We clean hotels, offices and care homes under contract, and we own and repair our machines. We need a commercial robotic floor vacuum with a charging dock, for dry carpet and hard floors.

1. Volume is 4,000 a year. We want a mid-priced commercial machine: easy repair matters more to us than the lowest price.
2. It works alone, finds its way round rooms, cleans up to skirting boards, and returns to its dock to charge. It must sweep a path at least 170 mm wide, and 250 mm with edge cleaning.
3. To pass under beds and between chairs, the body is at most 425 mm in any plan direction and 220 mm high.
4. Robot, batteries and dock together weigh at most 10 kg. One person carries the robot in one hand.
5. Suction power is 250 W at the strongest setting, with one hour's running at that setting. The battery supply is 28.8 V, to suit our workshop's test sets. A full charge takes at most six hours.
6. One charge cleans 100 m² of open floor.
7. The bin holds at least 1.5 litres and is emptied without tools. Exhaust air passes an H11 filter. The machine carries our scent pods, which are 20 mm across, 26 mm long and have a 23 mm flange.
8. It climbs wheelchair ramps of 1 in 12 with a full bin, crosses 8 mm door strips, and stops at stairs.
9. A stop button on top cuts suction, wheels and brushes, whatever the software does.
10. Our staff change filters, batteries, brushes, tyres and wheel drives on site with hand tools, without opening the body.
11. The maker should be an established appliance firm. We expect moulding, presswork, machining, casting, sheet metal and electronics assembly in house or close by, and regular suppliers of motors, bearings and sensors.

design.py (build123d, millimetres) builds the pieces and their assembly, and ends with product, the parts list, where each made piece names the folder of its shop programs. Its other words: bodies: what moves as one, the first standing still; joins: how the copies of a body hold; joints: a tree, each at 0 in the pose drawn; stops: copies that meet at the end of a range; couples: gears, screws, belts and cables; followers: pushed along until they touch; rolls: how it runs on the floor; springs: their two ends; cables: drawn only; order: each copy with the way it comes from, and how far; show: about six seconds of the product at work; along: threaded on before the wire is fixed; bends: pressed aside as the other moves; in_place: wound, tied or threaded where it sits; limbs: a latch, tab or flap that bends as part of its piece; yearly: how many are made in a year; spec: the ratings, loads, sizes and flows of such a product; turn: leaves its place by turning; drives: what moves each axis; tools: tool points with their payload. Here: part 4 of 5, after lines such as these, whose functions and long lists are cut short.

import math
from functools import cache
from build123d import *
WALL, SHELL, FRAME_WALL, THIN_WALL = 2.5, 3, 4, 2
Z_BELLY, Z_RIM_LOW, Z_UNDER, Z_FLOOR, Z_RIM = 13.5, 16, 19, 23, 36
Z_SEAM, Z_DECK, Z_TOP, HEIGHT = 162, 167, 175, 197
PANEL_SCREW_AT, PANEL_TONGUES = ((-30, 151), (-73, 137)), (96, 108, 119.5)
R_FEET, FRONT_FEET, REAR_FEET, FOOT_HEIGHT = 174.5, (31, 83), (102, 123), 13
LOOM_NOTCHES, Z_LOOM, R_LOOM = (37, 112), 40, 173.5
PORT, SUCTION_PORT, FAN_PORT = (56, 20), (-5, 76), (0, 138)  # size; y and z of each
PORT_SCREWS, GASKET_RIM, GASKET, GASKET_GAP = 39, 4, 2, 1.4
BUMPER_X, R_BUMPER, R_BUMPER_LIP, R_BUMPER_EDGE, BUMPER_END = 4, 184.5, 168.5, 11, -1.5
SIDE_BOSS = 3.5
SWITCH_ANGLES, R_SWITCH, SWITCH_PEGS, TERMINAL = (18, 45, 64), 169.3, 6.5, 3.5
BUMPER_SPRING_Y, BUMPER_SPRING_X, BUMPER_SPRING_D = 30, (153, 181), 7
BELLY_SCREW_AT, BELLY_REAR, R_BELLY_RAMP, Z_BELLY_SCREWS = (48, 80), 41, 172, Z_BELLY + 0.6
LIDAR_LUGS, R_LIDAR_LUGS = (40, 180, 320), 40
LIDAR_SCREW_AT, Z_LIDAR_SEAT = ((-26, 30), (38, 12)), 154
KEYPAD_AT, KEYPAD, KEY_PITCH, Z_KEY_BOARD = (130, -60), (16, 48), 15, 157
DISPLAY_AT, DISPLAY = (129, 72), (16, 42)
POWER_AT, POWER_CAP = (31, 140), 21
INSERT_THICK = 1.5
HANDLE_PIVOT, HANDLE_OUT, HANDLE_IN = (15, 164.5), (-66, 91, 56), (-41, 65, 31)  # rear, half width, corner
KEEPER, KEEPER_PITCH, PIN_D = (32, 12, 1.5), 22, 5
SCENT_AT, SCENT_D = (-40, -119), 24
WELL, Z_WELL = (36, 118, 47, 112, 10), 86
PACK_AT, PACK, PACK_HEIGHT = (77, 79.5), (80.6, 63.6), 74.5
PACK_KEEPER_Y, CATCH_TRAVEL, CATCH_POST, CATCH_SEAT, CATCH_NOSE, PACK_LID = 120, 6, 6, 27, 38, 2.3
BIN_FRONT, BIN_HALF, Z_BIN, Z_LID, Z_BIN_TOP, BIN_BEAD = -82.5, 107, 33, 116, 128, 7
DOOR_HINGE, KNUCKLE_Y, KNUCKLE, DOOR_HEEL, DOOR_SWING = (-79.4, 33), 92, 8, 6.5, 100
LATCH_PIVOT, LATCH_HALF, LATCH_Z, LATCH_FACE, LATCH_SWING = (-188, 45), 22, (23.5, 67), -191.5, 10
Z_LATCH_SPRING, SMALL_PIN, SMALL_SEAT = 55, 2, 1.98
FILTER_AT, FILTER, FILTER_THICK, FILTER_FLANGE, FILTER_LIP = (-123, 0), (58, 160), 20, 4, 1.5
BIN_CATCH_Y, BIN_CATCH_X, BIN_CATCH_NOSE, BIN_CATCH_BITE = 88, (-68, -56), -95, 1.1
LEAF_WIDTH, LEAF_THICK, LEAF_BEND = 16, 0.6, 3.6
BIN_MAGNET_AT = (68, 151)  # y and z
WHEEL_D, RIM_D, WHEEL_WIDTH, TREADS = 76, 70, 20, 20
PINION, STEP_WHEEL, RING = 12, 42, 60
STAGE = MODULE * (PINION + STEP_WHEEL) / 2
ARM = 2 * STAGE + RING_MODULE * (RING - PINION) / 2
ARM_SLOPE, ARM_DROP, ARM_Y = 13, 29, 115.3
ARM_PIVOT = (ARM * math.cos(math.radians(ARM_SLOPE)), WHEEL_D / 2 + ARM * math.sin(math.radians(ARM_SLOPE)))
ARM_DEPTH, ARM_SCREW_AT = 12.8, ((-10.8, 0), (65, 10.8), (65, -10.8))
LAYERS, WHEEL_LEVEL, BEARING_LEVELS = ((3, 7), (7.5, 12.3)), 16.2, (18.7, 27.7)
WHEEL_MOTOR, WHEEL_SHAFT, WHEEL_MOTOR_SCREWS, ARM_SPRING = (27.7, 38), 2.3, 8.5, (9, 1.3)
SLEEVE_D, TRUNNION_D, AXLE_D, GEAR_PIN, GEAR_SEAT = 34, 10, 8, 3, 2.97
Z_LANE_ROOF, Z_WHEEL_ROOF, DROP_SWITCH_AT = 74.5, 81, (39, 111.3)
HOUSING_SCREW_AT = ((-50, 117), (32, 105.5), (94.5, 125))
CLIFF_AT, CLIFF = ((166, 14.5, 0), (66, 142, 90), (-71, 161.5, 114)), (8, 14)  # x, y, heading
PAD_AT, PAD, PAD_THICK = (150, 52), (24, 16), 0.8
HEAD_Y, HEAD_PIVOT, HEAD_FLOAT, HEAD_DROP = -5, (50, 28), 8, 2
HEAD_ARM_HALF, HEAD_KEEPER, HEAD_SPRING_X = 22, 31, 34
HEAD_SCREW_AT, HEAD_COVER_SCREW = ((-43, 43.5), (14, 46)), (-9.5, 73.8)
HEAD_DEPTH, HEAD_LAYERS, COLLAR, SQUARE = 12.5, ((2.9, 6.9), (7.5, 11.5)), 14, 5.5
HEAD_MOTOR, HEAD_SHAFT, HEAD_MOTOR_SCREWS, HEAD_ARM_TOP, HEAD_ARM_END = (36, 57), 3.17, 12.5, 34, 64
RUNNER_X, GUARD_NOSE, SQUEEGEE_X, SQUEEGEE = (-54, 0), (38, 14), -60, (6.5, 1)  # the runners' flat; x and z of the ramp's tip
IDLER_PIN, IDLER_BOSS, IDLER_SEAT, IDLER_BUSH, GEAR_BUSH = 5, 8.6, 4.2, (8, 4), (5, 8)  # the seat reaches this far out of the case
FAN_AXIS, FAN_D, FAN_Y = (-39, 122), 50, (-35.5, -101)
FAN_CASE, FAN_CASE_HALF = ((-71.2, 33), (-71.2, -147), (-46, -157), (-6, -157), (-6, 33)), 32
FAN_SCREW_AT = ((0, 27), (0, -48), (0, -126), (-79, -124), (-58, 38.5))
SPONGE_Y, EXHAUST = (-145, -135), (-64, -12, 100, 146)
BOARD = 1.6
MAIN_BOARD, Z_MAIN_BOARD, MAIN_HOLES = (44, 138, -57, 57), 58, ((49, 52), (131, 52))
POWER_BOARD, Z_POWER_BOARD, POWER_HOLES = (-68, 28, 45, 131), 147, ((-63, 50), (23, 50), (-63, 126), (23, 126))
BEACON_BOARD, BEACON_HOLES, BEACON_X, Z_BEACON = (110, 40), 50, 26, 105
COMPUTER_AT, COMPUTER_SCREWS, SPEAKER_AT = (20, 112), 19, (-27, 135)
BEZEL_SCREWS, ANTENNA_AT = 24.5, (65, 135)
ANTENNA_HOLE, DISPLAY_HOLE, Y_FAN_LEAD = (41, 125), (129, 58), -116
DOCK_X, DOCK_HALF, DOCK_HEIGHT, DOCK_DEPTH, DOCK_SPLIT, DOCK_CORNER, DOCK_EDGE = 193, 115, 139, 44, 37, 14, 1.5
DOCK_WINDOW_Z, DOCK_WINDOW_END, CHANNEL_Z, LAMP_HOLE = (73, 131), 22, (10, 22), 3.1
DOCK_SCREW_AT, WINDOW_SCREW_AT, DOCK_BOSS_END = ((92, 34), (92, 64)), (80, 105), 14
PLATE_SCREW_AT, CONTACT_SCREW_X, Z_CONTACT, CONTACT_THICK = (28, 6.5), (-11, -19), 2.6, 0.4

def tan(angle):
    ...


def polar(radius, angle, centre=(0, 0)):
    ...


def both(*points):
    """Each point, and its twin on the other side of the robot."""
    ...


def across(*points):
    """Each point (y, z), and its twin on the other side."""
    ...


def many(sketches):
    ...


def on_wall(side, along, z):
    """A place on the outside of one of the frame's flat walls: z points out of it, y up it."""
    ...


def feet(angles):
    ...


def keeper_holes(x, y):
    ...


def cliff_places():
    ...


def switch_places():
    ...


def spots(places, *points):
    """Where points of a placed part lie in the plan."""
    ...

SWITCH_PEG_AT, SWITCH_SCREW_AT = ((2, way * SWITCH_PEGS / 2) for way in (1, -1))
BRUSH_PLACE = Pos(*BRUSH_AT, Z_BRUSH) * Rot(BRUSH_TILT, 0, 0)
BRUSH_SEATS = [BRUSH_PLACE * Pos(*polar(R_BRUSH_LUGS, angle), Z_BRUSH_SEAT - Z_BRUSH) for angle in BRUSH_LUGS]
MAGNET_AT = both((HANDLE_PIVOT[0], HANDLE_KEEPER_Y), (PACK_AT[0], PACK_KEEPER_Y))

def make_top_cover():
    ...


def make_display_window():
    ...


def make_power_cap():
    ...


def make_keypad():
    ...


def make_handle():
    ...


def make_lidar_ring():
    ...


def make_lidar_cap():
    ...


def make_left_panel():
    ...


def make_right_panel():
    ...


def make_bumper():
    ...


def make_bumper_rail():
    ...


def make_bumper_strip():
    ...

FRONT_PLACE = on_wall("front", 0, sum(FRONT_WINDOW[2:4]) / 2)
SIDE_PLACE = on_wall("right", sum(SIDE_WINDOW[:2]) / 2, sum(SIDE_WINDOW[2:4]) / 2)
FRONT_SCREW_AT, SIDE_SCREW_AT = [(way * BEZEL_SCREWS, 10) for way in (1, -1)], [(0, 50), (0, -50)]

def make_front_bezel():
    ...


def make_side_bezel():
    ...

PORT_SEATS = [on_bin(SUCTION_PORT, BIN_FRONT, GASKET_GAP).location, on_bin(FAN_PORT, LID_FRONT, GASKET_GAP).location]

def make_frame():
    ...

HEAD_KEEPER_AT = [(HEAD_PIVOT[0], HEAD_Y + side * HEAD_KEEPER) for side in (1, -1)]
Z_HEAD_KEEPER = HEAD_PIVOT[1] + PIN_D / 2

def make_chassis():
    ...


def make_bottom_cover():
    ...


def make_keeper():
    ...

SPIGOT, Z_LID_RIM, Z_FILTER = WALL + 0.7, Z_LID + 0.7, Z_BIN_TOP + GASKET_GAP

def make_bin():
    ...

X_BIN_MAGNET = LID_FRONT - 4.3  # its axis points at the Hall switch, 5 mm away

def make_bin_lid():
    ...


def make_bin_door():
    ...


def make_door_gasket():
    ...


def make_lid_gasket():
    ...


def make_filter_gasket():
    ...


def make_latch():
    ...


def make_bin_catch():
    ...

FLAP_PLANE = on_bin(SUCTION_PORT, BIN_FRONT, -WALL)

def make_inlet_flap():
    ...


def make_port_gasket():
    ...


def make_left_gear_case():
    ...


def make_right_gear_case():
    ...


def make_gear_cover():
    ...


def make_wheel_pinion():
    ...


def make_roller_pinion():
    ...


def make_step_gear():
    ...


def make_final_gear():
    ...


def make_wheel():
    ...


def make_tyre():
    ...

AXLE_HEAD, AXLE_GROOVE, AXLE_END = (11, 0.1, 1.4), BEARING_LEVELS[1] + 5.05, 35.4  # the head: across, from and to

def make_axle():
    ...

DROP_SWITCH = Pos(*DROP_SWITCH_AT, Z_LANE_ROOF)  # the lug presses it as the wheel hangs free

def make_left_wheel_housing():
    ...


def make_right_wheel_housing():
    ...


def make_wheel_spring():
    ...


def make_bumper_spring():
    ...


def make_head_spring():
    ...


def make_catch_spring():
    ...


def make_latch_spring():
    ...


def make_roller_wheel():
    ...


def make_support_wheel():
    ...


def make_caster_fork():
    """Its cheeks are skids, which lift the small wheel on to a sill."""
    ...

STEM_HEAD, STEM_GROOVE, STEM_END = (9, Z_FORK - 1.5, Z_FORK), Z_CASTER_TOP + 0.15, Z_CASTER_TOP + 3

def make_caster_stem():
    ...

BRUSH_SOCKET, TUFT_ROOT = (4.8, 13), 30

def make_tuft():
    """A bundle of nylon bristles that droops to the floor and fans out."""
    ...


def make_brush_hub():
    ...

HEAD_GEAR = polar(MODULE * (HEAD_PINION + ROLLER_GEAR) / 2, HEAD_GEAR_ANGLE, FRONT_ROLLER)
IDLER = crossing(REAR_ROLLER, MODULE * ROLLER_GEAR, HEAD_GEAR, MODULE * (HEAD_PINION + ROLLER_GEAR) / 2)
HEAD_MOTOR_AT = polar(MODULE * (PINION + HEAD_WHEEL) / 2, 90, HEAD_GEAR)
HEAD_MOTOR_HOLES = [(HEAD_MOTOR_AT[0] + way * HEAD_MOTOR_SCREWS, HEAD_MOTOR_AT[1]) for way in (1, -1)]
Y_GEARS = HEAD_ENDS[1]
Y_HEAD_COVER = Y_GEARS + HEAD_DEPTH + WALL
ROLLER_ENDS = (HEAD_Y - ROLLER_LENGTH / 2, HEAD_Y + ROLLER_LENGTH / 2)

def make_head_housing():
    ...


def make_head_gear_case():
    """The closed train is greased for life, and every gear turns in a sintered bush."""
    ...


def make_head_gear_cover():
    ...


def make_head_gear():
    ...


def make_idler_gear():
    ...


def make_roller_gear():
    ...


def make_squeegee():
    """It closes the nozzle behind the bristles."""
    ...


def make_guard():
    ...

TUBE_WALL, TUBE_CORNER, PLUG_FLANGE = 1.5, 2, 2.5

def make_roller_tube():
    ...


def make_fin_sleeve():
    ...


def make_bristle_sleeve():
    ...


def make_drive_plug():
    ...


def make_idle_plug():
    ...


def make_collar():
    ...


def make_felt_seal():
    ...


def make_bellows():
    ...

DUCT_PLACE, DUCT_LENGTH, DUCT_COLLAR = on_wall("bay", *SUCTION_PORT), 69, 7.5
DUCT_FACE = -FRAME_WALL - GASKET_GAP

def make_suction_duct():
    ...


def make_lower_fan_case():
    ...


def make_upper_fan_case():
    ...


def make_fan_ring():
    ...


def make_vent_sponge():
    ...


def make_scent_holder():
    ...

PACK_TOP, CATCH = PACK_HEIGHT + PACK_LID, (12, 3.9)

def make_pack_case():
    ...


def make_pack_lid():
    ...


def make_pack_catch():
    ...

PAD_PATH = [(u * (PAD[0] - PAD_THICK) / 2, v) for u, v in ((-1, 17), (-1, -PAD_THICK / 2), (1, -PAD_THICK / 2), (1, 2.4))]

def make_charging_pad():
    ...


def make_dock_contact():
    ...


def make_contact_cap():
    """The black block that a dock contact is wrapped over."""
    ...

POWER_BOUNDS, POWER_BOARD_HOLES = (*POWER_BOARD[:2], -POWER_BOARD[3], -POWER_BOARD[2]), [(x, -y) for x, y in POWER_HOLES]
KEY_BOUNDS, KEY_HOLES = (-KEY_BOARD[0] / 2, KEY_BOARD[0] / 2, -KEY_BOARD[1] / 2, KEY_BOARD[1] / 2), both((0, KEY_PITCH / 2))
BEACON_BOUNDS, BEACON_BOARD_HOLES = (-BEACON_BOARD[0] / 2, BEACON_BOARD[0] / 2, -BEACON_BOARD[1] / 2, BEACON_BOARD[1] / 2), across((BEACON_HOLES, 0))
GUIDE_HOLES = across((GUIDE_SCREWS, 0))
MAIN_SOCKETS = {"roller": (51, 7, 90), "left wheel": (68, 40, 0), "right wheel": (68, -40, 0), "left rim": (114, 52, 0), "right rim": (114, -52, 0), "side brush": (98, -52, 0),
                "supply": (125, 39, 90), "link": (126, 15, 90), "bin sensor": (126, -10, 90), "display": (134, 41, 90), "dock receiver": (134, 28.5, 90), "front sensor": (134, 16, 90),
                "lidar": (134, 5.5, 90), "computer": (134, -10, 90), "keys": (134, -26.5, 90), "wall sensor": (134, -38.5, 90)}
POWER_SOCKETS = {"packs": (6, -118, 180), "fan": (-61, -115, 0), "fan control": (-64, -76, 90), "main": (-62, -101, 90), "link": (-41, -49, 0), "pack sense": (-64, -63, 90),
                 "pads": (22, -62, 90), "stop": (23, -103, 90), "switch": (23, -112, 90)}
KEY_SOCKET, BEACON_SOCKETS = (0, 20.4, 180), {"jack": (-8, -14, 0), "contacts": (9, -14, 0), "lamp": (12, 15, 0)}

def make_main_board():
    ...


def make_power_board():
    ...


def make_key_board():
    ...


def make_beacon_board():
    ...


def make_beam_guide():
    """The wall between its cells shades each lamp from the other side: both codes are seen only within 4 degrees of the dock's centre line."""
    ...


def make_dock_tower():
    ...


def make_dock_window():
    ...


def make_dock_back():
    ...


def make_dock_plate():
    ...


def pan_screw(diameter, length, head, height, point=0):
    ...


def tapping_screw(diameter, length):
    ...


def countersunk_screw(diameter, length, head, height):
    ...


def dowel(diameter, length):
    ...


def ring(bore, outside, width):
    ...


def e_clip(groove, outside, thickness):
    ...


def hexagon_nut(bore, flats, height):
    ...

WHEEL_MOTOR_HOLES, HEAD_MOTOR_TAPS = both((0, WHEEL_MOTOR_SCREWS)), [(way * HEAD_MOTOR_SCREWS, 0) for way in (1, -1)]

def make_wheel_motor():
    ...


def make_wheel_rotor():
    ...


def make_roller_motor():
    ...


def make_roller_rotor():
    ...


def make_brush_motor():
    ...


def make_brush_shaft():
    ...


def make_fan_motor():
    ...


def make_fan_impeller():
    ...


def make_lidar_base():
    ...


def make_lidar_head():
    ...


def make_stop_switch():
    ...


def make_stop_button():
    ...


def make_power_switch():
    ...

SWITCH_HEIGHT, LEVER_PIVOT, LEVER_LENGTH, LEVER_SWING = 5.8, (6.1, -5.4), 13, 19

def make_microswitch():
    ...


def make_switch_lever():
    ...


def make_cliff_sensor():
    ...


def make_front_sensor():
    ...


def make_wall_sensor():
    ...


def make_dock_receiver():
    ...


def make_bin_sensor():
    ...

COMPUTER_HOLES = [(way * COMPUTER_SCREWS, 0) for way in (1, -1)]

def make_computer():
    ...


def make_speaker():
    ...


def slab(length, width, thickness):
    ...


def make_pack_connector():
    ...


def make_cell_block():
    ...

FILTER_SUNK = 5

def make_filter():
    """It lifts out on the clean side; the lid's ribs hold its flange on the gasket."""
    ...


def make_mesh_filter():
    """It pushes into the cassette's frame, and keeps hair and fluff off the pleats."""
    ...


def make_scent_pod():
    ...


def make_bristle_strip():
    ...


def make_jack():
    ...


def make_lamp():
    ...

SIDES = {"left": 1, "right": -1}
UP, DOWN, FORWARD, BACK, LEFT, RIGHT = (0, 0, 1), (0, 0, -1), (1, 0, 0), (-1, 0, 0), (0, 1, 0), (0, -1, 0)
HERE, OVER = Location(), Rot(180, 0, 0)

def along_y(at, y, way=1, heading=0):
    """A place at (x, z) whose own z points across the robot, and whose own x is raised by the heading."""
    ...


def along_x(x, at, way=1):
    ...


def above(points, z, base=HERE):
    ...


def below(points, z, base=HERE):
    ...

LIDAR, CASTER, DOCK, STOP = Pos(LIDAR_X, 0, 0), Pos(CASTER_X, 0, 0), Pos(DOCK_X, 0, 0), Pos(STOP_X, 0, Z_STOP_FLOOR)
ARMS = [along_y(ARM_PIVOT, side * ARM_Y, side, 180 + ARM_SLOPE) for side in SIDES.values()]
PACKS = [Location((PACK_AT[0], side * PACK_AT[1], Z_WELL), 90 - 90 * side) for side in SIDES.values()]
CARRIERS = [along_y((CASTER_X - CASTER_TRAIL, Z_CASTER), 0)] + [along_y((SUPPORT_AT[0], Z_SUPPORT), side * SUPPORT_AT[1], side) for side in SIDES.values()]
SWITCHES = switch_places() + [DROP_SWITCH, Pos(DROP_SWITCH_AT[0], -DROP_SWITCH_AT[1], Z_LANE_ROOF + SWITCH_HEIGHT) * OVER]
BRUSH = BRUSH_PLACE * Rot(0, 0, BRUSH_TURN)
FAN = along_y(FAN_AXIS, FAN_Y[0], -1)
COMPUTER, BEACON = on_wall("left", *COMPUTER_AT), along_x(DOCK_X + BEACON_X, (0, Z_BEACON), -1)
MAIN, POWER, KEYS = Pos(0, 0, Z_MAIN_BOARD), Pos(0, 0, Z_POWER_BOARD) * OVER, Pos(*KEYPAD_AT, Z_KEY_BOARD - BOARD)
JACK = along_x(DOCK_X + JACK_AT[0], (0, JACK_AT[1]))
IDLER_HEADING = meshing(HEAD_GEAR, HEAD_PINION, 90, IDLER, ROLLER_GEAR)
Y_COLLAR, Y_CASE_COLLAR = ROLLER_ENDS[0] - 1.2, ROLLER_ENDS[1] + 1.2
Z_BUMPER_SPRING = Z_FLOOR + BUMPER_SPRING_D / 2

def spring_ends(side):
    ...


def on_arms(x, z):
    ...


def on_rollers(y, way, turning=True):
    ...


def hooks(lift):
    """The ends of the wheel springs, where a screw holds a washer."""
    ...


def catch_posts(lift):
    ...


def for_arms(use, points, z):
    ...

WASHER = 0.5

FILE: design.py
FASTENERS = {
    "Washer": {**hooks(0), **catch_posts(0)},
    "Screw 6.5": catch_posts(WASHER),
    "Screw 9.5": {**for_arms("gear cover", ARM_SCREW_AT, ARM_DEPTH - 0.1), **hooks(WASHER),
                  "head cover": [along_y(HEAD_COVER_SCREW, Y_HEAD_COVER)],
                  "head keepers": above([hole for at in HEAD_KEEPER_AT for hole in keeper_holes(*at)], Z_HEAD_KEEPER + KEEPER[2]),
                  "brush motor": [seat * Pos(0, 0, 2) for seat in BRUSH_SEATS],
                  "wheel housings": above(both(*HOUSING_SCREW_AT), ARM_PIVOT[1] + WALL),
                  "main board": above(both(*MAIN_HOLES), BOARD, MAIN),
                  "power board": above(POWER_BOARD_HOLES, BOARD, POWER),
                  "lidar": below(both(*LIDAR_SCREW_AT), Z_LIDAR_SEAT - WALL, LIDAR),
                  "lidar ring": above([polar(R_LIDAR_LUGS, angle) for angle in LIDAR_LUGS], Z_DECK + WALL, LIDAR),
                  "deck keepers": above([hole for at in MAGNET_AT for hole in keeper_holes(*at)], Z_DECK + KEEPER[2]),
                  "bin catches": above(both(*((x, BIN_CATCH_Y) for x in BIN_CATCH_X)), Z_DECK + LEAF_THICK),
                  "side bezel": above(SIDE_SCREW_AT, SIDE_BOSS + THIN_WALL, SIDE_PLACE),
                  "panels": above(both(*PANEL_SCREW_AT), Z_DECK + WALL),
                  "dock plate": [along_x(DOCK_X + WALL, at) for at in across(PLATE_SCREW_AT)],
                  "beam guide": below(GUIDE_HOLES, 0, BEACON),
                  "beacon board": above(BEACON_BOARD_HOLES, BOARD, BEACON),
                  "dock back": [along_x(DOCK_X + DOCK_BOSS_END + WALL, at) for at in across(*DOCK_SCREW_AT, WINDOW_SCREW_AT)]},
    "Screw 13": {"fan case": below(FAN_SCREW_AT, FAN_AXIS[1] - WALL),
                 "front sensor": below(FRONT_SCREW_AT, -FRAME_WALL - 2, FRONT_PLACE),
                 "duct": above([(way * PORT_SCREWS, 0) for way in (1, -1)], 0, DUCT_PLACE),
                 "frame": below(feet(REAR_FEET), Z_UNDER)},
    "Screw 19": {"bottom cover": below(feet(FRONT_FEET) + both(BELLY_SCREW_AT), Z_BELLY_SCREWS)},
    "Screw 25": {"head cover": [along_y(at, Y_HEAD_COVER) for at in HEAD_SCREW_AT]},
    "Small screw": {"key board": below(KEY_HOLES, 0, KEYS), "contacts": below(both(*((x, PAD_AT[1]) for x in CONTACT_SCREW_X)), Z_CONTACT, DOCK)},
    "Switch screw": {"bumper switches": above(spots(switch_places(), SWITCH_SCREW_AT), Z_FLOOR + SWITCH_HEIGHT),
                     "drop switches": above(both(*spots([DROP_SWITCH], SWITCH_SCREW_AT)), Z_LANE_ROOF + SWITCH_HEIGHT)},
    "Motor screw": for_arms("motor", WHEEL_MOTOR_HOLES, WALL),
    "Machine screw": {"roller motor": [along_y(at, Y_GEARS + WALL) for at in HEAD_MOTOR_HOLES]},
    "Long machine screw": {"computer": above(COMPUTER_HOLES, 0, COMPUTER), "side brush": below([(0, 0)], 2.6, BRUSH)}}


def places(fastener):
    return [place for use in FASTENERS[fastener].values() for place in use]


if __name__ == "__main__":
    keeper, support_wheel, pinion, gear_cover, step_gear, final_gear = make_keeper(), make_support_wheel(), make_wheel_pinion(), make_gear_cover(), make_step_gear(), make_final_gear()
    wheel, tyre, axle, wheel_motor, wheel_rotor, wheel_spring = make_wheel(), make_tyre(), make_axle(), make_wheel_motor(), make_wheel_rotor(), make_wheel_spring()
    roller_gear, roller_tube, drive_plug, idle_plug, collar, felt_seal = make_roller_gear(), make_roller_tube(), make_drive_plug(), make_idle_plug(), make_collar(), make_felt_seal()
    bristle_strip, tuft, fan_ring, bin_catch, bumper_spring = make_bristle_strip(), make_tuft(), make_fan_ring(), make_bin_catch(), make_bumper_spring()
    pack_case, pack_lid, pack_catch, catch_spring, cell_block, pack_connector = make_pack_case(), make_pack_lid(), make_pack_catch(), make_catch_spring(), make_cell_block(), make_pack_connector()
    microswitch, switch_lever, cliff_sensor, charging_pad, dock_contact, port_gasket = make_microswitch(), make_switch_lever(), make_cliff_sensor(), make_charging_pad(), make_dock_contact(), make_port_gasket()
    wheel_inner, wheel_outer, roller_inner, roller_outer, bush = ring(8, 10.6, 5), ring(10.6, 16, 5), ring(3, 5.2, 4), ring(5.2, 10, 4), ring(8, 11, 4)
    gear_pin, long_pin, roller_pin, handle_pin, door_pin = dowel(GEAR_PIN, 14), dowel(GEAR_PIN, 22), dowel(GEAR_PIN, 12), dowel(PIN_D, 35), dowel(SMALL_PIN, 16)
    axle_clip, washer, magnet, antenna = e_clip(6, 12, 0.7), ring(3.2, 7, WASHER), dowel(10, 3), slab(40, 8, 0.3)
    screw = {**{length: tapping_screw(2.9, length) for length in (6.5, 9.5, 13, 25)}, 19: countersunk_screw(2.9, 19, 5.5, 1.7)}
    small_screw, motor_screw, machine_screw, long_machine_screw = tapping_screw(2.2, 6.5), pan_screw(2.5, 5, 5, 2.1), pan_screw(3, 6, 5.6, 2.4), pan_screw(3, 8, 5.6, 2.4)
    switch_screw, contact_cap = tapping_screw(1.9, 9.5), make_contact_cap()
    sleeves = on_rollers(ROLLER_ENDS[0] + PLUG_FLANGE, 1)
    bearings = [arm * Pos(ARM, 0, level) for arm in ARMS for level in BEARING_LEVELS]
    assembly = Compound(children=[
        HERE * make_chassis(),  # Chassis-1
        HERE * make_frame(),  # Frame-1
        HERE * make_bottom_cover(),  # Bottom cover-1
        HERE * make_left_panel(),  # Left panel-1
        HERE * make_right_panel(),  # Right panel-1
        HERE * make_top_cover(),  # Top cover-1
        Pos(*DISPLAY_AT, Z_TOP - INSERT_THICK) * make_display_window(),  # Display window-1
        Pos(*POWER_AT, Z_TOP - INSERT_THICK) * make_power_cap(),  # Power cap-1
        *[place * magnet for place in above(MAGNET_AT, Z_DECK + KEEPER[2])],  # Cover magnet
        *[place * keeper for place in above(MAGNET_AT, Z_DECK) + above(HEAD_KEEPER_AT, Z_HEAD_KEEPER)],  # Keeper
        HERE * make_handle(),  # Handle-1
        *[along_y(HANDLE_PIVOT, side * (HANDLE_IN[1] + 8.2), side) * handle_pin for side in SIDES.values()],  # Handle pin
        Pos(*KEYPAD_AT, Z_DECK) * make_keypad(),  # Keypad-1
        Pos(*DISPLAY_AT, Z_DECK) * slab(12, 36, 4),  # Display-1
        Pos(*POWER_AT, Z_DECK) * make_power_switch(),  # Power switch-1
        STOP * make_stop_switch(),  # Stop switch-1
        STOP * make_stop_button(),  # Stop button-1
        STOP * Pos(0, 0, -FRAME_WALL - 4) * hexagon_nut(22, 27, 4),  # Stop nut-1
        LIDAR * make_lidar_base(),  # Lidar base-1
        LIDAR * make_lidar_head(),  # Lidar head-1
        LIDAR * make_lidar_ring(),  # Lidar ring-1
        LIDAR * make_lidar_cap(),  # Lidar cap-1
        HERE * make_bumper(),  # Bumper-1
        HERE * make_bumper_rail(),  # Bumper rail-1
        HERE * make_bumper_strip(),  # Bumper strip-1
        *[along_x(BUMPER_SPRING_X[0], (side * BUMPER_SPRING_Y, Z_BUMPER_SPRING)) * bumper_spring for side in SIDES.values()],  # Bumper spring
        *[place * microswitch for place in SWITCHES],  # Microswitch
        *[place * switch_lever for place in SWITCHES],  # Switch lever
        *[place * cliff_sensor for place in cliff_places()],  # Cliff sensor
        FRONT_PLACE * make_front_bezel(),  # Front bezel-1
        FRONT_PLACE * make_front_sensor(),  # Front sensor-1
        FRONT_PLACE * Pos(0, 23, 0) * make_dock_receiver(),  # Dock receiver-1
        SIDE_PLACE * make_side_bezel(),  # Side bezel-1
        SIDE_PLACE * make_wall_sensor(),  # Wall sensor-1
        COMPUTER * make_computer(),  # Computer-1
        on_wall("left", *SPEAKER_AT) * make_speaker(),  # Speaker-1
        *[place * antenna for place in above(both(ANTENNA_AT), Z_DECK)],  # Antenna
        on_wall("bay", *BIN_MAGNET_AT) * make_bin_sensor(),  # Bin sensor-1
        MAIN * make_main_board(),  # Main board-1
        POWER * make_power_board(),  # Power board-1
        KEYS * make_key_board(),  # Key board-1
        *[place * charging_pad for place in above(both(PAD_AT), Z_BELLY)],  # Charging pad
        *[pack * pack_case for pack in PACKS],  # Pack case
        *[pack * cell_block for pack in PACKS],  # Cell block
        *[pack * pack_lid for pack in PACKS],  # Pack lid
        *[pack * Pos(0, 0, PACK_TOP) * pack_catch for pack in PACKS],  # Pack catch
        *[pack * along_y((0, PACK_TOP + CATCH[1] / 2), CATCH_POST + 3) * catch_spring for pack in PACKS],  # Catch spring
        *[pack * pack_connector for pack in PACKS],  # Pack connector
        ARMS[0] * make_left_gear_case(),  # Left gear case-1
        ARMS[1] * make_right_gear_case(),  # Right gear case-1
        *[arm * gear_cover for arm in ARMS],  # Gear cover
        *[arm * wheel_motor for arm in ARMS],  # Wheel motor
        *[arm * wheel_rotor for arm in ARMS],  # Wheel rotor
        *[place * pinion for place in on_arms(0, LAYERS[0][0])],  # Wheel pinion
        *[place * step_gear for place in on_arms(STAGE, LAYERS[0][0])],  # Step gear
        *[place * final_gear for place in on_arms(2 * STAGE, LAYERS[1][0])],  # Final gear
        *[place * gear_pin for place in on_arms(STAGE, 0) + [along_y(HEAD_GEAR, Y_GEARS)]],  # Gear pin
        *[place * long_pin for place in on_arms(2 * STAGE, 0) + [carrier * Pos(0, 0, -11) for carrier in CARRIERS]],  # Long pin
        *[place * axle for place in on_arms(ARM, 0)],  # Axle
        *[place * wheel_inner for place in bearings],  # Wheel bearing inner
        *[place * wheel_outer for place in bearings],  # Wheel bearing outer
        *[place * wheel for place in on_arms(ARM, WHEEL_LEVEL)],  # Wheel
        *[place * tyre for place in on_arms(ARM, WHEEL_LEVEL)],  # Tyre
        *[place * axle_clip for place in on_arms(ARM, AXLE_GROOVE)],  # Axle clip
        HERE * make_left_wheel_housing(),  # Left wheel housing-1
        HERE * make_right_wheel_housing(),  # Right wheel housing-1
        *[Plane(start, x_dir=LEFT, z_dir=end - start).location * wheel_spring for start, end in map(spring_ends, SIDES.values())],  # Wheel spring
        CASTER * make_caster_fork(),  # Caster fork-1
        CASTER * make_caster_stem(),  # Caster stem-1
        CASTER * Pos(0, 0, STEM_GROOVE) * e_clip(4, 9, 0.7),  # Stem clip-1
        CARRIERS[0] * make_roller_wheel(),  # Roller wheel-1
        *[carrier * support_wheel for carrier in CARRIERS[1:]],  # Support wheel
        BRUSH_PLACE * make_brush_motor(),  # Brush motor-1
        BRUSH * make_brush_shaft(),  # Brush shaft-1
        BRUSH * make_brush_hub(),  # Brush hub-1
        *[BRUSH * Rot(0, 0, 120 * k) * tuft for k in range(3)],  # Tuft
        HERE * make_head_housing(),  # Head housing-1
        HERE * make_head_gear_case(),  # Head gear case-1
        HERE * make_head_gear_cover(),  # Head gear cover-1
        HERE * make_guard(),  # Guard-1
        Pos(SQUEEGEE_X, HEAD_Y, SQUEEGEE[0] / 2) * Rot(0, 90, 0) * make_squeegee(),  # Squeegee-1
        HERE * make_bellows(),  # Bellows-1
        along_y(HEAD_PIVOT, HEAD_Y - 35) * dowel(PIN_D, 70),  # Head pin-1
        Pos(HEAD_SPRING_X, HEAD_Y, Z_FLOOR) * make_head_spring(),  # Head spring-1
        along_y(HEAD_MOTOR_AT, Y_GEARS) * make_roller_motor(),  # Roller motor-1
        along_y(HEAD_MOTOR_AT, Y_GEARS) * make_roller_rotor(),  # Roller rotor-1
        along_y(HEAD_MOTOR_AT, Y_GEARS + HEAD_LAYERS[1][0], 1, 270) * make_roller_pinion(),  # Roller pinion-1
        along_y(HEAD_GEAR, Y_GEARS + HEAD_LAYERS[1][1], -1, 90) * make_head_gear(),  # Head gear-1
        along_y(IDLER, Y_GEARS + HEAD_LAYERS[0][1], -1, IDLER_HEADING) * make_idler_gear(),  # Idler gear-1
        along_y(IDLER, Y_GEARS - IDLER_SEAT) * dowel(IDLER_PIN, 11),  # Idler pin-1
        along_y(IDLER, Y_GEARS + HEAD_LAYERS[0][1], -1) * ring(IDLER_PIN + 0.04, *IDLER_BUSH),  # Idler bush-1
        along_y(HEAD_GEAR, Y_GEARS + HEAD_LAYERS[1][1], -1) * ring(GEAR_PIN + 0.04, *GEAR_BUSH),  # Gear bush-1
        *[place * roller_gear for place in on_rollers(Y_GEARS + HEAD_LAYERS[0][1], -1)],  # Roller gear
        *[place * bush for place in on_rollers(Y_GEARS + WALL, -1)],  # Bush
        *[place * roller_tube for place in sleeves],  # Roller tube
        sleeves[0] * make_fin_sleeve(),  # Fin sleeve-1
        sleeves[1] * make_bristle_sleeve(),  # Bristle sleeve-1
        *[sleeves[1] * Rot(0, 0, 90 * k) * bristle_strip for k in range(4)],  # Bristle strip
        *[place * drive_plug for place in on_rollers(ROLLER_ENDS[1], -1)],  # Drive plug
        *[place * idle_plug for place in on_rollers(ROLLER_ENDS[0], 1)],  # Idle plug
        *[place * roller_pin for place in on_rollers(Y_COLLAR - 4.2, 1)],  # Roller pin
        *[place * roller_inner for place in on_rollers(Y_COLLAR - 0.2, -1)],  # Roller bearing inner
        *[place * roller_outer for place in on_rollers(Y_COLLAR - 0.2, -1)],  # Roller bearing outer
        *[place * collar for place in on_rollers(Y_COLLAR, -1, False)],  # Collar
        *[place * felt_seal for place in on_rollers(Y_COLLAR, 1) + on_rollers(Y_CASE_COLLAR, -1)],  # Felt seal
        DUCT_PLACE * make_suction_duct(),  # Suction duct-1
        *[place * port_gasket for place in PORT_SEATS + below([(0, 0)], -FRAME_WALL, on_wall("bay", *FAN_PORT)) + above([(0, 0)], DUCT_FACE, DUCT_PLACE)],  # Port gasket
        HERE * make_lower_fan_case(),  # Lower fan case-1
        HERE * make_upper_fan_case(),  # Upper fan case-1
        FAN * make_fan_motor(),  # Fan motor-1
        FAN * make_fan_impeller(),  # Fan impeller-1
        *[place * fan_ring for place in (FAN, along_y(FAN_AXIS, FAN_Y[1]))],  # Fan ring
        along_y(((FAN_CASE[0][0] + FAN_CASE[-1][0]) / 2, FAN_AXIS[1]), SPONGE_Y[0]) * make_vent_sponge(),  # Vent sponge-1
        Pos(*SCENT_AT, Z_DECK) * make_scent_holder(),  # Scent holder-1
        Pos(*SCENT_AT, Z_DECK) * make_scent_pod(),  # Scent pod-1
        HERE * make_bin(),  # Bin-1
        HERE * make_bin_lid(),  # Bin lid-1
        HERE * make_bin_door(),  # Bin door-1
        HERE * make_latch(),  # Latch-1
        HERE * make_inlet_flap(),  # Inlet flap-1
        Pos(*FILTER_AT, Z_FILTER) * make_filter(),  # Filter-1
        Pos(*FILTER_AT, Z_FILTER - FILTER_SUNK) * make_mesh_filter(),  # Mesh filter-1
        Pos(*FILTER_AT, Z_BIN_TOP) * make_filter_gasket(),  # Filter gasket-1
        Pos(0, 0, Z_LID) * make_lid_gasket(),  # Lid gasket-1
        Pos(0, 0, Z_BIN - 2) * make_door_gasket(),  # Door gasket-1
        along_x(X_BIN_MAGNET, BIN_MAGNET_AT) * dowel(6, 3),  # Bin magnet-1
        *[along_y(DOOR_HINGE, side * (KNUCKLE_Y - 8), side) * door_pin for side in SIDES.values()],  # Door pin
        along_y(LATCH_PIVOT, -25) * dowel(SMALL_PIN, 50),  # Latch pin-1
        along_x(LATCH_FACE + THIN_WALL, (0, Z_LATCH_SPRING)) * make_latch_spring(),  # Latch spring-1
        *[place * bin_catch for place in above(both((0, BIN_CATCH_Y)), Z_DECK)],  # Bin catch
        DOCK * make_dock_tower(),  # Dock tower-1
        DOCK * make_dock_window(),  # Dock window-1
        DOCK * make_dock_back(),  # Dock back-1
        DOCK * make_dock_plate(),  # Dock plate-1
        *[place * dock_contact for place in above(both((0, PAD_AT[1])), 0, DOCK)],  # Dock contact
        *[place * contact_cap for place in above(both((0, PAD_AT[1])), 0, DOCK)],  # Contact cap
        BEACON * make_beacon_board(),  # Beacon board-1
        BEACON * Pos(0, 0, BOARD) * make_beam_guide(),  # Beam guide-1
        JACK * make_jack(),  # Jack-1
        JACK * Pos(0, 0, -WALL - 4) * hexagon_nut(8, 13, 4),  # Jack nut-1
        DOCK * Pos(DOCK_WINDOW_END, 0, DOCK_HEIGHT - WALL - 1.2) * make_lamp(),  # Dock lamp-1
        *[place * washer for place in places("Washer")],  # Washer
        *[place * screw[6.5] for place in places("Screw 6.5")],  # Screw 6.5
        *[place * screw[9.5] for place in places("Screw 9.5")],  # Screw 9.5
        *[place * screw[13] for place in places("Screw 13")],  # Screw 13
        *[place * screw[19] for place in places("Screw 19")],  # Screw 19
        *[place * screw[25] for place in places("Screw 25")],  # Screw 25
        *[place * small_screw for place in places("Small screw")],  # Small screw
        *[place * switch_screw for place in places("Switch screw")],  # Switch screw
        *[place * motor_screw for place in places("Motor screw")],  # Motor screw
        *[place * machine_screw for place in places("Machine screw")],  # Machine screw
        *[place * long_machine_screw for place in places("Long machine screw")],  # Long machine screw
    ])


# ---------------------------------------------------------------- the product's lists

GREY, BLUE, YELLOW, BLACK, WHITE = "#6f7d82 plastic", "#2aa8cc plastic", "#f8c850 plastic", "#1d1e20 plastic", "#e8e6df plastic"
SMOKED, RUBBER, FOAM = "#17151a plastic", "black rubber", "#2b2b2d plastic"


def made(material, finish, *names, **more):
    return {name: {"folder": name.lower().replace(" ", "_"), "material": material, "finish": finish, **more} for name in names}


def unit(sold_as, finish, grams, material="ABS", **more):
    return {"bought": sold_as, "finish": finish, "material": material, "grams": grams, **more}


def tapped(diameter, pitch, points, start, end):
    return [{"male": False, "d": diameter, "pitch": pitch, "from": [*at, start], "to": [*at, end]} for at in points]


WHEEL_DRIVE, ROLLER_DRIVE = "DC motor 385, 24 V 12 W 5600 rpm, knurled shaft, with two-channel Hall encoder 3.3 V", "DC motor 555, 24 V 30 W 11000 rpm, knurled shaft"
BRUSH_DRIVE, FAN_DRIVE = "DC gear motor 24 V 3 W, 40:1, 230 rpm", "brushless fan motor 28.8 V 250 W with impeller and driver"
LIDAR_UNIT, STOP_UNIT, SWITCH_UNIT = "lidar 12 m with its spin motor and belt, 5 V 2 W", "stop button 22 mm, twist release, 1 NC 3 A", "lever microswitch 30 V 1 A"
PIECES = {
    **made("PA6-GF30", BLACK, "Chassis", "Frame", "Bottom cover", "Left wheel housing", "Right wheel housing", "Left gear case", "Right gear case", "Gear cover", "Caster fork"),
    **made("PC-ABS", GREY, "Left panel", "Right panel", "Bumper", "Bin", "Bin lid"),
    **made("ABS", GREY, "Dock tower", "Dock back", "Dock plate"),
    **made("ABS", BLACK, "Beam guide", "Contact cap"),
    **made("PC-ABS", BLUE, "Top cover"),
    **made("PC-ABS", BLACK, "Bumper rail", "Bin door", "Suction duct", "Head housing", "Head gear case", "Head gear cover", "Guard"),
    **made("PA6-GF30 V0", BLACK, "Lower fan case", "Upper fan case"),
    **made("PC-ABS V0", BLACK, "Pack case", "Pack lid"),

    **made("PC-ABS", "chrome", "Lidar ring"),
    **made("ABS", "#dfe4e8 paint", "Lidar cap"),
    **made("PC", SMOKED, "Display window", "Front bezel", "Side bezel", "Dock window"),
    **made("PA6-GF30", YELLOW, "Handle"),
    **made("acetal (POM)", YELLOW, "Latch", "Pack catch"),
    **made("acetal (POM)", WHITE, "Wheel pinion", "Roller pinion", "Final gear", "Roller gear"),
    **made("stainless spring steel 301", "stainless steel", "Bin catch", flexible=True),
    **made("PA6", WHITE, "Step gear", "Head gear", "Idler gear", "Collar", "Drive plug", "Idle plug"),
    **made("PA6", "#55595c plastic", "Wheel", "Bristle sleeve"),
    **made("PP", WHITE, "Scent holder"),
    **made("PA6", "#3a3d40 plastic", "Roller wheel", "Support wheel"),
    **made("TPU", "#3a3d40 plastic", "Brush hub", "Fin sleeve"),
    **made("TPU", "#8f999d plastic", "Bumper strip"),
    **made("rubber NR", RUBBER, "Tyre"),
    **made("rubber EPDM", "#33383b plastic", "Power cap", "Inlet flap", "Squeegee", "Bellows"),
    **made("silicone", "#2497ba plastic", "Keypad"),
    **made("silicone", "#55595c plastic", "Fan ring"),
    **made("foam", FOAM, "Port gasket", "Door gasket", "Lid gasket", "Filter gasket", "Vent sponge"),
    **made("felt", "#45484b plastic", "Felt seal"),
    **made("galvanised steel DX51D", "zinc steel", "Keeper"),
    **made("stainless steel 303", "stainless steel", "Axle", "Caster stem"),
    **made("stainless steel 304", "stainless steel", "Roller tube"),
    **made("brass C260", "nickel", "Charging pad"),
    **made("phosphor bronze", "nickel", "Dock contact", flexible=True),
    **made("spring steel", "steel", "Wheel spring", "Bumper spring", "Head spring", "Catch spring", "Latch spring"),
    **made("FR4", "#1d6b3a plastic", "Main board", "Power board", "Key board", "Beacon board"),
    "Wheel motor": unit(WHEEL_DRIVE, "zinc steel", 86, "steel", threads=tapped(2.5, 0.45, WHEEL_MOTOR_HOLES, 0, -5)),
    "Wheel rotor": unit(WHEEL_DRIVE, "steel", 6, "steel"),
    "Roller motor": unit(ROLLER_DRIVE, "zinc steel", 215, "steel", threads=tapped(3, 0.5, HEAD_MOTOR_TAPS, 0, -5)),
    "Roller rotor": unit(ROLLER_DRIVE, "steel", 3.8, "steel"),
    "Brush motor": unit(BRUSH_DRIVE, "zinc steel", 68, "steel"),
    "Brush shaft": unit(BRUSH_DRIVE, "steel", 7, "steel", threads=tapped(3, 0.5, [(0, 0)], BRUSH_SOCKET[0], BRUSH_SOCKET[0] + 8)),
    "Fan motor": unit(FAN_DRIVE, BLACK, 185, "PBT-GF30"),
    "Fan impeller": unit(FAN_DRIVE, "aluminium", 25, "aluminium"),
    "Lidar base": unit(LIDAR_UNIT, BLACK, 125),
    "Lidar head": unit(LIDAR_UNIT, SMOKED, 60),
    "Stop switch": unit(STOP_UNIT, BLACK, 28, threads=[{"male": True, "d": 22, "pitch": 1, "from": [0, 0, 0], "to": [0, 0, -14]}]),
    "Stop button": unit(STOP_UNIT, "#d8332e plastic", 12),
    "Stop nut": unit("panel nut M22x1", BLACK, 2, "PA6", threads=tapped(22, 1, [(0, 0)], 0, 4)),
    "Power switch": unit("snap-in latching push switch 16 mm, 36 V 1 A", BLACK, 8),
    "Microswitch": unit(SWITCH_UNIT, BLACK, 0.7, "PA6"),
    "Switch lever": unit(SWITCH_UNIT, "stainless steel", 0.1, "stainless spring steel 301"),
    "Cliff sensor": unit("infrared cliff sensor 3.3 V 20 mA, snap-in", SMOKED, 3),
    "Front sensor": unit("3D obstacle sensor 5 V 1.5 W", SMOKED, 26),
    "Wall sensor": unit("laser wall sensor 3.3 V 0.3 W, snap-in", SMOKED, 12),
    "Dock receiver": unit("three-way infrared receiver 3.3 V 5 mA, snap-in", SMOKED, 4),
    "Bin sensor": unit("omnipolar Hall switch 3.3 V 5 mA, snap-in", BLACK, 1),
    "Computer": unit("computer module 12 V 6 W with 4G and Wi-Fi, on its heat sink", "aluminium", 55, "aluminium", threads=tapped(3, 0.5, COMPUTER_HOLES, -FRAME_WALL, -FRAME_WALL - 6)),
    "Speaker": unit("speaker 28 mm, 8 ohm 2 W", BLACK, 8),
    "Antenna": unit("film antenna 40 x 8, self-adhesive", BLACK, 0.5, "PET"),
    "Display": unit("OLED display 128 x 32, 3.3 V 20 mA", SMOKED, 4, "glass"),
    "Cell block": unit("lithium cell block 4S3P 18650, 14.4 V 10.5 Ah, with protection board, thermistor and blade socket", "#3f7fbf plastic", 700, "steel"),
    "Pack connector": unit("blade connector 4-pole 20 A, snap-in", BLACK, 6, "PA6"),
    "Filter": unit("H11 pleated filter cassette 58 x 160 x 20, flanged", WHITE, 45, "PP"),
    "Mesh filter": unit("washable mesh pre-filter 58 x 160, for that cassette", "#55595c plastic", 9, "PP"),
    "Scent pod": unit("scent pod 20 x 26", WHITE, 6, "PP"),
    "Bristle strip": unit("nylon strip brush 3 x 8.5", BLACK, 3, "nylon bristles", flexible=True),
    "Tuft": unit("nylon bristle tuft 68 long", BLACK, 0.4, "nylon bristles", flexible=True),
    **{name: unit(f"sintered bronze bush {size}", "bronze", grams, "sintered bronze") for name, size, grams in (("Bush", "8 x 11 x 4", 1.3), ("Idler bush", "5 x 8 x 4", 0.9), ("Gear bush", "3 x 5 x 8", 0.7))},
    "Screw 19": unit("countersunk thread-forming screw 2.9 x 19, ISO 7050", "zinc steel", 0.8, "steel", threads=[{"male": True, "d": 2.9, "pitch": -1.1, "from": [0, 0, -1.7], "to": [0, 0, -19]}]),
    **{name: unit(f"steel pin {size}, knurled at one end", "steel", grams, "steel") for name, size, grams in (
        ("Gear pin", "3 x 14", 0.8), ("Long pin", "3 x 22", 1.2), ("Idler pin", "5 x 11", 1.7), ("Door pin", "2 x 16", 0.4), ("Latch pin", "2 x 50", 1.2),
        ("Roller pin", "3 x 12", 0.7), ("Handle pin", "5 x 35", 5.4))},
    "Head pin": unit("steel pin 5 x 70, knurled in the middle", "steel", 10.8, "steel"),
    **{name: {"bought": standard} for name, standard in {
        "Wheel bearing inner": "BEARING 688", "Wheel bearing outer": "BEARING 688", "Roller bearing inner": "BEARING 623", "Roller bearing outer": "BEARING 623",
        "Axle clip": "DIN6799 6", "Stem clip": "DIN6799 4",
        "Cover magnet": "MAGNET 10x3", "Bin magnet": "MAGNET 6x3", "Jack": "JACK 5.5x2.1", "Jack nut": "ISO4035 M8x1", "Dock lamp": "LED 3", "Washer": "ISO7089 M3",
        "Screw 6.5": "TAPPING 2.9x6.5", "Screw 9.5": "TAPPING 2.9x9.5", "Screw 13": "TAPPING 2.9x13", "Screw 25": "TAPPING 2.9x25",
        "Small screw": "TAPPING 2.2x6.5", "Switch screw": "TAPPING 1.9x9.5", "Motor screw": "ISO7045 M2.5x5", "Machine screw": "ISO7045 M3x6", "Long machine screw": "ISO7045 M3x8"}.items()}}


def copies(name, *numbers):
    return [f"{name}-{number}" for number in numbers]


def each(number, *names):
    return [f"{name}-{number}" for name in names]


def fastening(use):
    """The copies of each fastener for that use, with their places."""
    numbered = {name: [(where, place) for where, row in uses.items() for place in row] for name, uses in FASTENERS.items()}
    return [[(f"{name}-{k}", place) for k, (where, place) in enumerate(numbered[name], 1) if where == use] for name, uses in FASTENERS.items() if use in uses]


def fasteners(*uses):
    return [copy for use in uses for kind in fastening(use) for copy, _ in kind]


def point(place, *at):
    return [round(value, 3) for value in (place * Pos(*at)).position]


def way_of(place, *way):
    return [round(value, 5) for value in (place * Pos(*way)).position - place.position]


def put(names, way=UP, travel=40):
    return {"put": many(names), "from": list(way), "travel": travel}


def put_by(names, *moves):
    return {"put": many(names), "path": [list(move) for move in moves]}


def screw_in(*uses, travel=25):
    return [put([copy for copy, _ in kind], way_of(kind[0][1], 0, 0, 1), travel) for use in uses for kind in fastening(use)]


def group(name, first, *steps):
    return {"group": name, "steps": [{"put": many(first)}, *steps]}


def hinge(name, on, at, axis=LEFT, moves=None, **more):
    return {"name": name, "type": "hinge", "on": on, "moves": moves or name, "at": list(at), "axis": list(axis), **more}


def slide(name, on, at, axis, travel, **more):
    return {**hinge(name, on, at, axis, range=[0, travel], **more), "type": "slide"}


def geared(follows, drive, ratio, follower, driver):
    return {"follows": follows, "drive": drive, "ratio": ratio, "between": [follower, driver]}


def joined(how, host, *guests):
    return [[guest, host, how] for guest in guests]


def spring(copy, start, start_at, end, end_at):
    return {"copy": copy, "from": [start, list(start_at)], "to": [end, list(end_at)]}


BETWEEN_TUFTS = {"side brush": 30}


def side_lists(n, name, side):
    """What the left and the right side each have: a wheel module, a support wheel, a pack and a bumper spring."""
    arm, pack, out, inward = ARMS[n - 1], PACKS[n - 1], (0, side, 0), (0, -side, 0)
    case, housing = f"{name.title()} gear case-1", f"{name.title()} wheel housing-1"
    inners, outers = copies("Wheel bearing inner", 2 * n - 1, 2 * n), copies("Wheel bearing outer", 2 * n - 1, 2 * n)
    joint = lambda part: f"{name} {part}"
    (anchor, hook), z_catch = spring_ends(side), PACK_TOP + CATCH[1] / 2
    return {
        "bodies": {joint("arm"): [case, *each(n, "Gear cover", "Wheel motor", "Gear pin", "Long pin", "Axle", "Axle clip"), *inners, *fasteners(joint("motor"), joint("gear cover"), joint("lug"))],
                   joint("wheel"): [*each(n, "Wheel", "Tyre"), *outers], joint("final gear"): each(n, "Final gear"), joint("step gear"): each(n, "Step gear"),
                   joint("rotor"): each(n, "Wheel rotor", "Wheel pinion"), joint("support"): each(n, "Support wheel"),
                   joint("pack"): [*each(n, "Pack case", "Cell block", "Pack lid", "Catch spring"), *fasteners(joint("catch"))], joint("catch"): each(n, "Pack catch")},
        "joins": [*joined("press", case, *each(n, "Gear pin", "Long pin", "Axle")), *joined("press", f"Wheel-{n}", *outers), *joined("glue", f"Wheel-{n}", f"Tyre-{n}"), *joined("press", f"Axle-{n}", *inners),
                  *joined("press", f"Wheel rotor-{n}", f"Wheel pinion-{n}"), *joined("press", "Chassis-1", f"Long pin-{n + 3}"),
                  *joined("weld", f"Pack case-{n}", f"Pack lid-{n}"), *joined("glue", f"Pack case-{n}", f"Cell block-{n}"), *joined("snap", "Frame-1", f"Pack connector-{n}"), *joined("snap", f"Axle-{n}", f"Axle clip-{n}")],
        "joints": [hinge(joint("arm"), "body", point(arm, 0, 0, 0), RIGHT, range=[0, ARM_DROP], lifted=True, after=BETWEEN_TUFTS),
                   hinge(joint("wheel"), joint("arm"), point(arm, ARM, 0, WHEEL_LEVEL + WHEEL_WIDTH / 2)),
                   hinge(joint("final gear"), joint("arm"), point(arm, 2 * STAGE, 0, LAYERS[1][0])),
                   hinge(joint("step gear"), joint("arm"), point(arm, STAGE, 0, LAYERS[0][0])),
                   hinge(joint("rotor"), joint("arm"), point(arm, 0, 0, 0)),
                   hinge(joint("support"), "body", point(CARRIERS[n], 0, 0, 0)),
                   slide(joint("pack"), "body", point(pack, 0, 0, 0), UP, 100, comes_out=True, after={joint("catch"): CATCH_TRAVEL}, holds_by="hand"),  # its catch holds it in
                   slide(joint("catch"), joint("pack"), point(pack, 0, CATCH_POST, z_catch), inward, CATCH_TRAVEL)],
        "stops": [{"joint": joint("arm"), "at": angle, "between": [case, housing]} for angle in (0, ARM_DROP)]
        + [{"joint": joint("catch"), "at": at, "between": each(n, "Pack catch", "Pack lid")} for at in (0, CATCH_TRAVEL)] + [{"joint": joint("pack"), "at": 0, "between": [f"Pack case-{n}", "Frame-1"]}],
        "couples": [geared(joint("final gear"), joint("wheel"), RING / PINION, *each(n, "Final gear", "Wheel")),
                    geared(joint("step gear"), joint("final gear"), -STEP_WHEEL / PINION, *each(n, "Step gear", "Final gear")),
                    geared(joint("rotor"), joint("step gear"), -STEP_WHEEL / PINION, *each(n, "Wheel pinion", "Step gear"))],
        "springs": [spring(f"Wheel spring-{n}", "body", anchor, joint("arm"), hook),
                    spring(f"Bumper spring-{n}", "body", (BUMPER_SPRING_X[0], side * BUMPER_SPRING_Y, Z_BUMPER_SPRING), "bumper", (BUMPER_SPRING_X[1], side * BUMPER_SPRING_Y, Z_BUMPER_SPRING)),
                    spring(f"Catch spring-{n}", joint("pack"), point(pack, 0, CATCH_POST + 3, z_catch), joint("catch"), point(pack, 0, CATCH_SEAT, z_catch))],
        "bends": [[f"Bin catch-{n}", "Bin lid-1"]],
        "drives": [{"joint": joint("wheel"), "by": each(n, "Wheel motor", "Wheel rotor"), "rated": 0.6, "peak": 1.5, "speed": 450}],
        "order": [group(joint("wheel"), f"Wheel-{n}", put([inners[0], outers[0]], inward), put([inners[1], outers[1]], out), put(f"Tyre-{n}", out)),
                  group(joint("arm"), case, put(each(n, "Gear pin", "Long pin"), out), put(f"Axle-{n}", inward), put(each(n, "Wheel motor", "Wheel rotor"), inward), *screw_in(joint("motor")),
                        *(put(copy, out) for copy in each(n, "Wheel pinion", "Step gear", "Final gear", "Gear cover")), *screw_in(joint("gear cover")),
                        put("@" + joint("wheel"), out), put_by(f"Axle clip-{n}", way_of(arm, -11, 0, 0), way_of(arm, 0, 0, 20))),
                  group(joint("pack"), f"Pack case-{n}", put(f"Cell block-{n}", UP, 90), put(f"Pack lid-{n}"))]}


LISTS = [side_lists(n, name, side) for n, (name, side) in enumerate(SIDES.items(), 1)]


def sided(key):
    return [entry for lists in LISTS for entry in lists[key]]


def roller(n, *sleeve):
    return [*each(n, "Roller tube", "Drive plug", "Idle plug", "Roller pin", "Roller bearing inner", "Roller gear"), *sleeve]


def roller_steps(n, *sleeve):
    return [group(f"collar {n}", f"Collar-{n}", put(each(n, "Roller bearing inner", "Roller bearing outer"), LEFT), put(f"Felt seal-{n}", LEFT)),
            group(f"roller {n}", f"Roller tube-{n}", *(put(copy, LEFT, 200) for copy in sleeve), put(f"Drive plug-{n}", LEFT), put(f"Idle plug-{n}", RIGHT),
                  put(f"Roller pin-{n}", RIGHT), put(f"@collar {n}", RIGHT))]


STRIPS, TUFTS, MAGNETS = copies("Bristle strip", 1, 2, 3, 4), copies("Tuft", 1, 2, 3), copies("Cover magnet", 1, 2, 3, 4)
CLIFF_SENSORS = copies("Cliff sensor", *range(1, 7))
LEVERS = dict(enumerate(["Bumper rail-1"] * 6 + ["Left gear case-1", "Right gear case-1"], 1))  # what presses each switch
DOCK_COPIES = [*each(1, "Dock tower", "Dock window", "Dock back", "Dock plate", "Beacon board", "Beam guide", "Jack", "Jack nut", "Dock lamp"), *copies("Dock contact", 1, 2),
               *copies("Contact cap", 1, 2), *fasteners("contacts", "dock plate", "beam guide", "beacon board", "dock back")]
# A roller comes out with the gearbox in place: its collar is swung out of its notch, and it is drawn off its square drive.
ROLLER_TILT = 9
ROLLER_OFF = [(0, -8 * math.cos(math.radians(ROLLER_TILT)), -8 * math.sin(math.radians(ROLLER_TILT))), (0, 0, -45)]
FLAP_ROOT = point(FLAP_PLANE.location, 0, PORT[1] / 2 + 3, 0.5)


# ---------------------------------------------------------------- cables

RED, LOOM, PLUG = "red rubber", "#c9c9c4 plastic", 6
Z_OVER_BOARD, Z_UNDER_PACKS, X_LANE = 76, Z_WELL - FRAME_WALL - 3, 24


def cable(diameter, finish, *corners, on="body", start=None):
    """Straight runs, bent at each corner to a little over three diameters. start: the moving body that holds its first end."""
    points = [Vector(*corner) for corner in corners]
    ways = [(b - a).normalized() for a, b in zip(points, points[1:])]
    through = [(points[0], ways[0])]
    for here, before, after in zip(points[1:], ways, ways[1:]):
        leg = 3.3 * diameter * tan(before.get_angle(after) / 2)
        through += [(here - before * leg, before), (here + after * leg, after)]
    through.append((points[-1], ways[-1]))
    if start:
        del through[1]
    return {"d": diameter, "finish": finish,
            "through": [[start if start and not k else on, [round(v, 2) for v in at], [round(v, 3) for v in way]] for k, (at, way) in enumerate(through)]}


def to_main(socket, z, along=0):
    """Over a socket of the main board at that level, and down into it."""
    x, y, angle = MAIN_SOCKETS[socket]
    x, y = polar(along, angle, (x, y))
    return (x, y, z), (x, y, Z_MAIN_BOARD + BOARD + PLUG)


def to_power(socket, z, along=0):
    x, y, angle = POWER_SOCKETS[socket]
    x, y = polar(along, angle, (x, y))
    return (x, -y, z), (x, -y, Z_POWER_BOARD - BOARD - PLUG)


def from_beacon(socket, x, along=0):
    u, v, _ = BEACON_SOCKETS[socket]
    return point(BEACON, u + along, v, BOARD + PLUG), (DOCK_X + x, -u - along, Z_BEACON + v)


def side_cables(n, name, side):
    mirrored = lambda *points: [(x, side * y, z) for x, y, z in points]
    rim, wheel, (front, middle, rear), top = f"{name} rim", f"{name} wheel", CLIFF_AT, Z_FLOOR + 8
    motor, drop, notch = point(ARMS[n - 1], -10.5, 0, -WHEEL_MOTOR[1] - 8), DROP_SWITCH.position, LOOM_NOTCHES[0]
    tab, hole = (PAD_AT[0] + PAD_PATH[0][0], PAD_AT[1]), ANTENNA_HOLE
    leads = [*(cable(diameter, finish, (motor[0], motor[1], motor[2] + 3 * k), (motor[0] - 3 * k, side * 59.6, motor[2] + 3 * k), (motor[0] - 3 * k - 1, side * 59.6, z), *to_main(wheel, z, -2 - 3 * k), start=f"{name} arm")
               for k, (diameter, finish, z) in enumerate(((2.2, LOOM, Z_OVER_BOARD), (1.4, RUBBER, 73), (1.4, RED, 73)), -1)),
             cable(1.4, LOOM, *mirrored((drop.X - TERMINAL, drop.Y, drop.Z + 3), (28, drop.Y, drop.Z + 3), (28, 78, 75), (56, 52, 73)), *to_main(wheel, 73, 5)),
             cable(1.6, LOOM, *mirrored((front[0] - CLIFF[0] / 2, front[1], top), (front[0] - CLIFF[0] / 2, front[1], 46), (142, 48, 72)), *to_main(rim, 72, 6)),
             cable(1.6, LOOM, *mirrored((*middle[:2], top), (*middle[:2], 79), (99, 126, 79), (112, 100, 72)), *to_main(rim, 74, -4)),
             cable(1.6, LOOM, *mirrored((*rear[:2], top), (*rear[:2], Z_LOOM), (-56, 148, Z_LOOM), (-56, 148, 82), (-52, 114, 82), (8, 114, 82), (20, 96, 72), (100, 92, 72)),
                   *to_main(rim, 74, -6)),
             # the bight lets the receptacle be drawn out below the chassis
             cable(1.8, RED if side < 0 else RUBBER, *mirrored((*tab, Z_BELLY + PAD_PATH[0][1]), (*tab, 42), (120, 80, 48), (133, 84, 62), (143, 56, 86), (128, 30, 104)), (X_LANE - 6, 26 + 2 * side, 108),
                   *to_power("pads", 116, 2 * side)),
             cable(1.1, RUBBER, *mirrored((ANTENNA_AT[0] - 18, ANTENNA_AT[1] - 2, Z_DECK + 0.9), (*hole, Z_DECK + 0.9), (*hole, 138), (X_LANE + 4, 122, 126)),
                   (X_LANE + 4, 136, 128 + side), point(COMPUTER, -7.5, 16 + side, -FRAME_WALL - 9)),
             # the pack's thermistor, and from the left pack the mid-point too
             cable(1.6, LOOM, *mirrored((PACK_AT[0] - 2 * side, Y_PACK_PLUG, Z_UNDER_PACKS), (PACK_AT[0] - 2 * side, 56, Z_UNDER_PACKS), (X_LANE - 6, 56, Z_UNDER_PACKS)),
                   (X_LANE - 10, 52 + 2 * side, 96), *to_power("pack sense", 96, 2 * side))]
    for k, angle in enumerate(SWITCH_ANGLES):
        z, steps = Z_LOOM + (-1.5, 0, 1.5)[k], math.ceil(abs(notch - angle) / 14)
        start, over = (polar(R_SWITCH + out, angle, (BUMPER_X, 0)) for out in (-1.5, 3))
        turning = [(*polar(R_LOOM, angle + (notch - angle) * step / steps), z) for step in range(1, steps + 1)]
        inside = polar(152 + 2 * k, notch)
        leads.append(cable(1.4, LOOM, *mirrored((*start, Z_FLOOR + 3.2), (*start, top - 1), (*over, z), *turning, (*inside, z), (*inside, 77 + k)), *to_main(rim, 77 + k, 2 * k)))
    return leads + [cable(1.6, RED if side < 0 else RUBBER, *from_beacon("contacts", 8, -4 * side), (DOCK_X + 9, side * PAD_AT[1], 30), (DOCK_X + 9, side * PAD_AT[1], 6),
                          (DOCK_X - 4, side * PAD_AT[1], 6), (DOCK_X - 7, side * PAD_AT[1], Z_CONTACT + 1.3), on="dock")]


Y_TERMINALS, Y_PACK_PLUG, FAN_END = Y_GEARS - HEAD_MOTOR[1] - 2.5, PACK_AT[1] - 7, (FAN_AXIS[0], FAN_Y[1])
CABLES = [
    cable(2.8, RUBBER, *((PACK_AT[0] + 9, side * Y_PACK_PLUG, Z_UNDER_PACKS) for side in (1, -1))),
    cable(2.8, RED, (PACK_AT[0] - 9, Y_PACK_PLUG, Z_UNDER_PACKS), (PACK_AT[0] - 9, 62, Z_UNDER_PACKS), (X_LANE, 62, Z_UNDER_PACKS), (X_LANE, 62, 104), *to_power("packs", 118, 2.5)),
    cable(2.8, RUBBER, (PACK_AT[0] - 9, -Y_PACK_PLUG, Z_UNDER_PACKS), (PACK_AT[0] - 9, -62, Z_UNDER_PACKS), (X_LANE, -62, Z_UNDER_PACKS), (X_LANE - 4, 0, 116), (X_LANE - 10, 50, 116), *to_power("packs", 116, -2.5)),
    cable(3.4, RED, *to_power("main", 110)[::-1], (X_LANE - 4, 38, 96), *to_main("supply", 96)),
    cable(3.4, LOOM, *to_power("link", 102)[::-1], (8, 46, 102), (X_LANE + 6, 15, 90), *to_main("link", 90)),
    *(cable(2.8, finish, (FAN_END[0] - 1.5 * way, FAN_END[1], FAN_AXIS[1] - 0.8), (FAN_END[0] - 1.5 * way, Y_FAN_LEAD - 1.5 * way, FAN_AXIS[1] - 0.8), (15 + 1.5 * way, Y_FAN_LEAD - 1.5 * way, FAN_AXIS[1] - 0.8),
            (15 + 1.5 * way, -30, 108), (15 + 1.5 * way, 48 + 2 * way, 108), *to_power("fan", 108, 2.5 * way)) for way, finish in ((1, RED), (-1, RUBBER))),
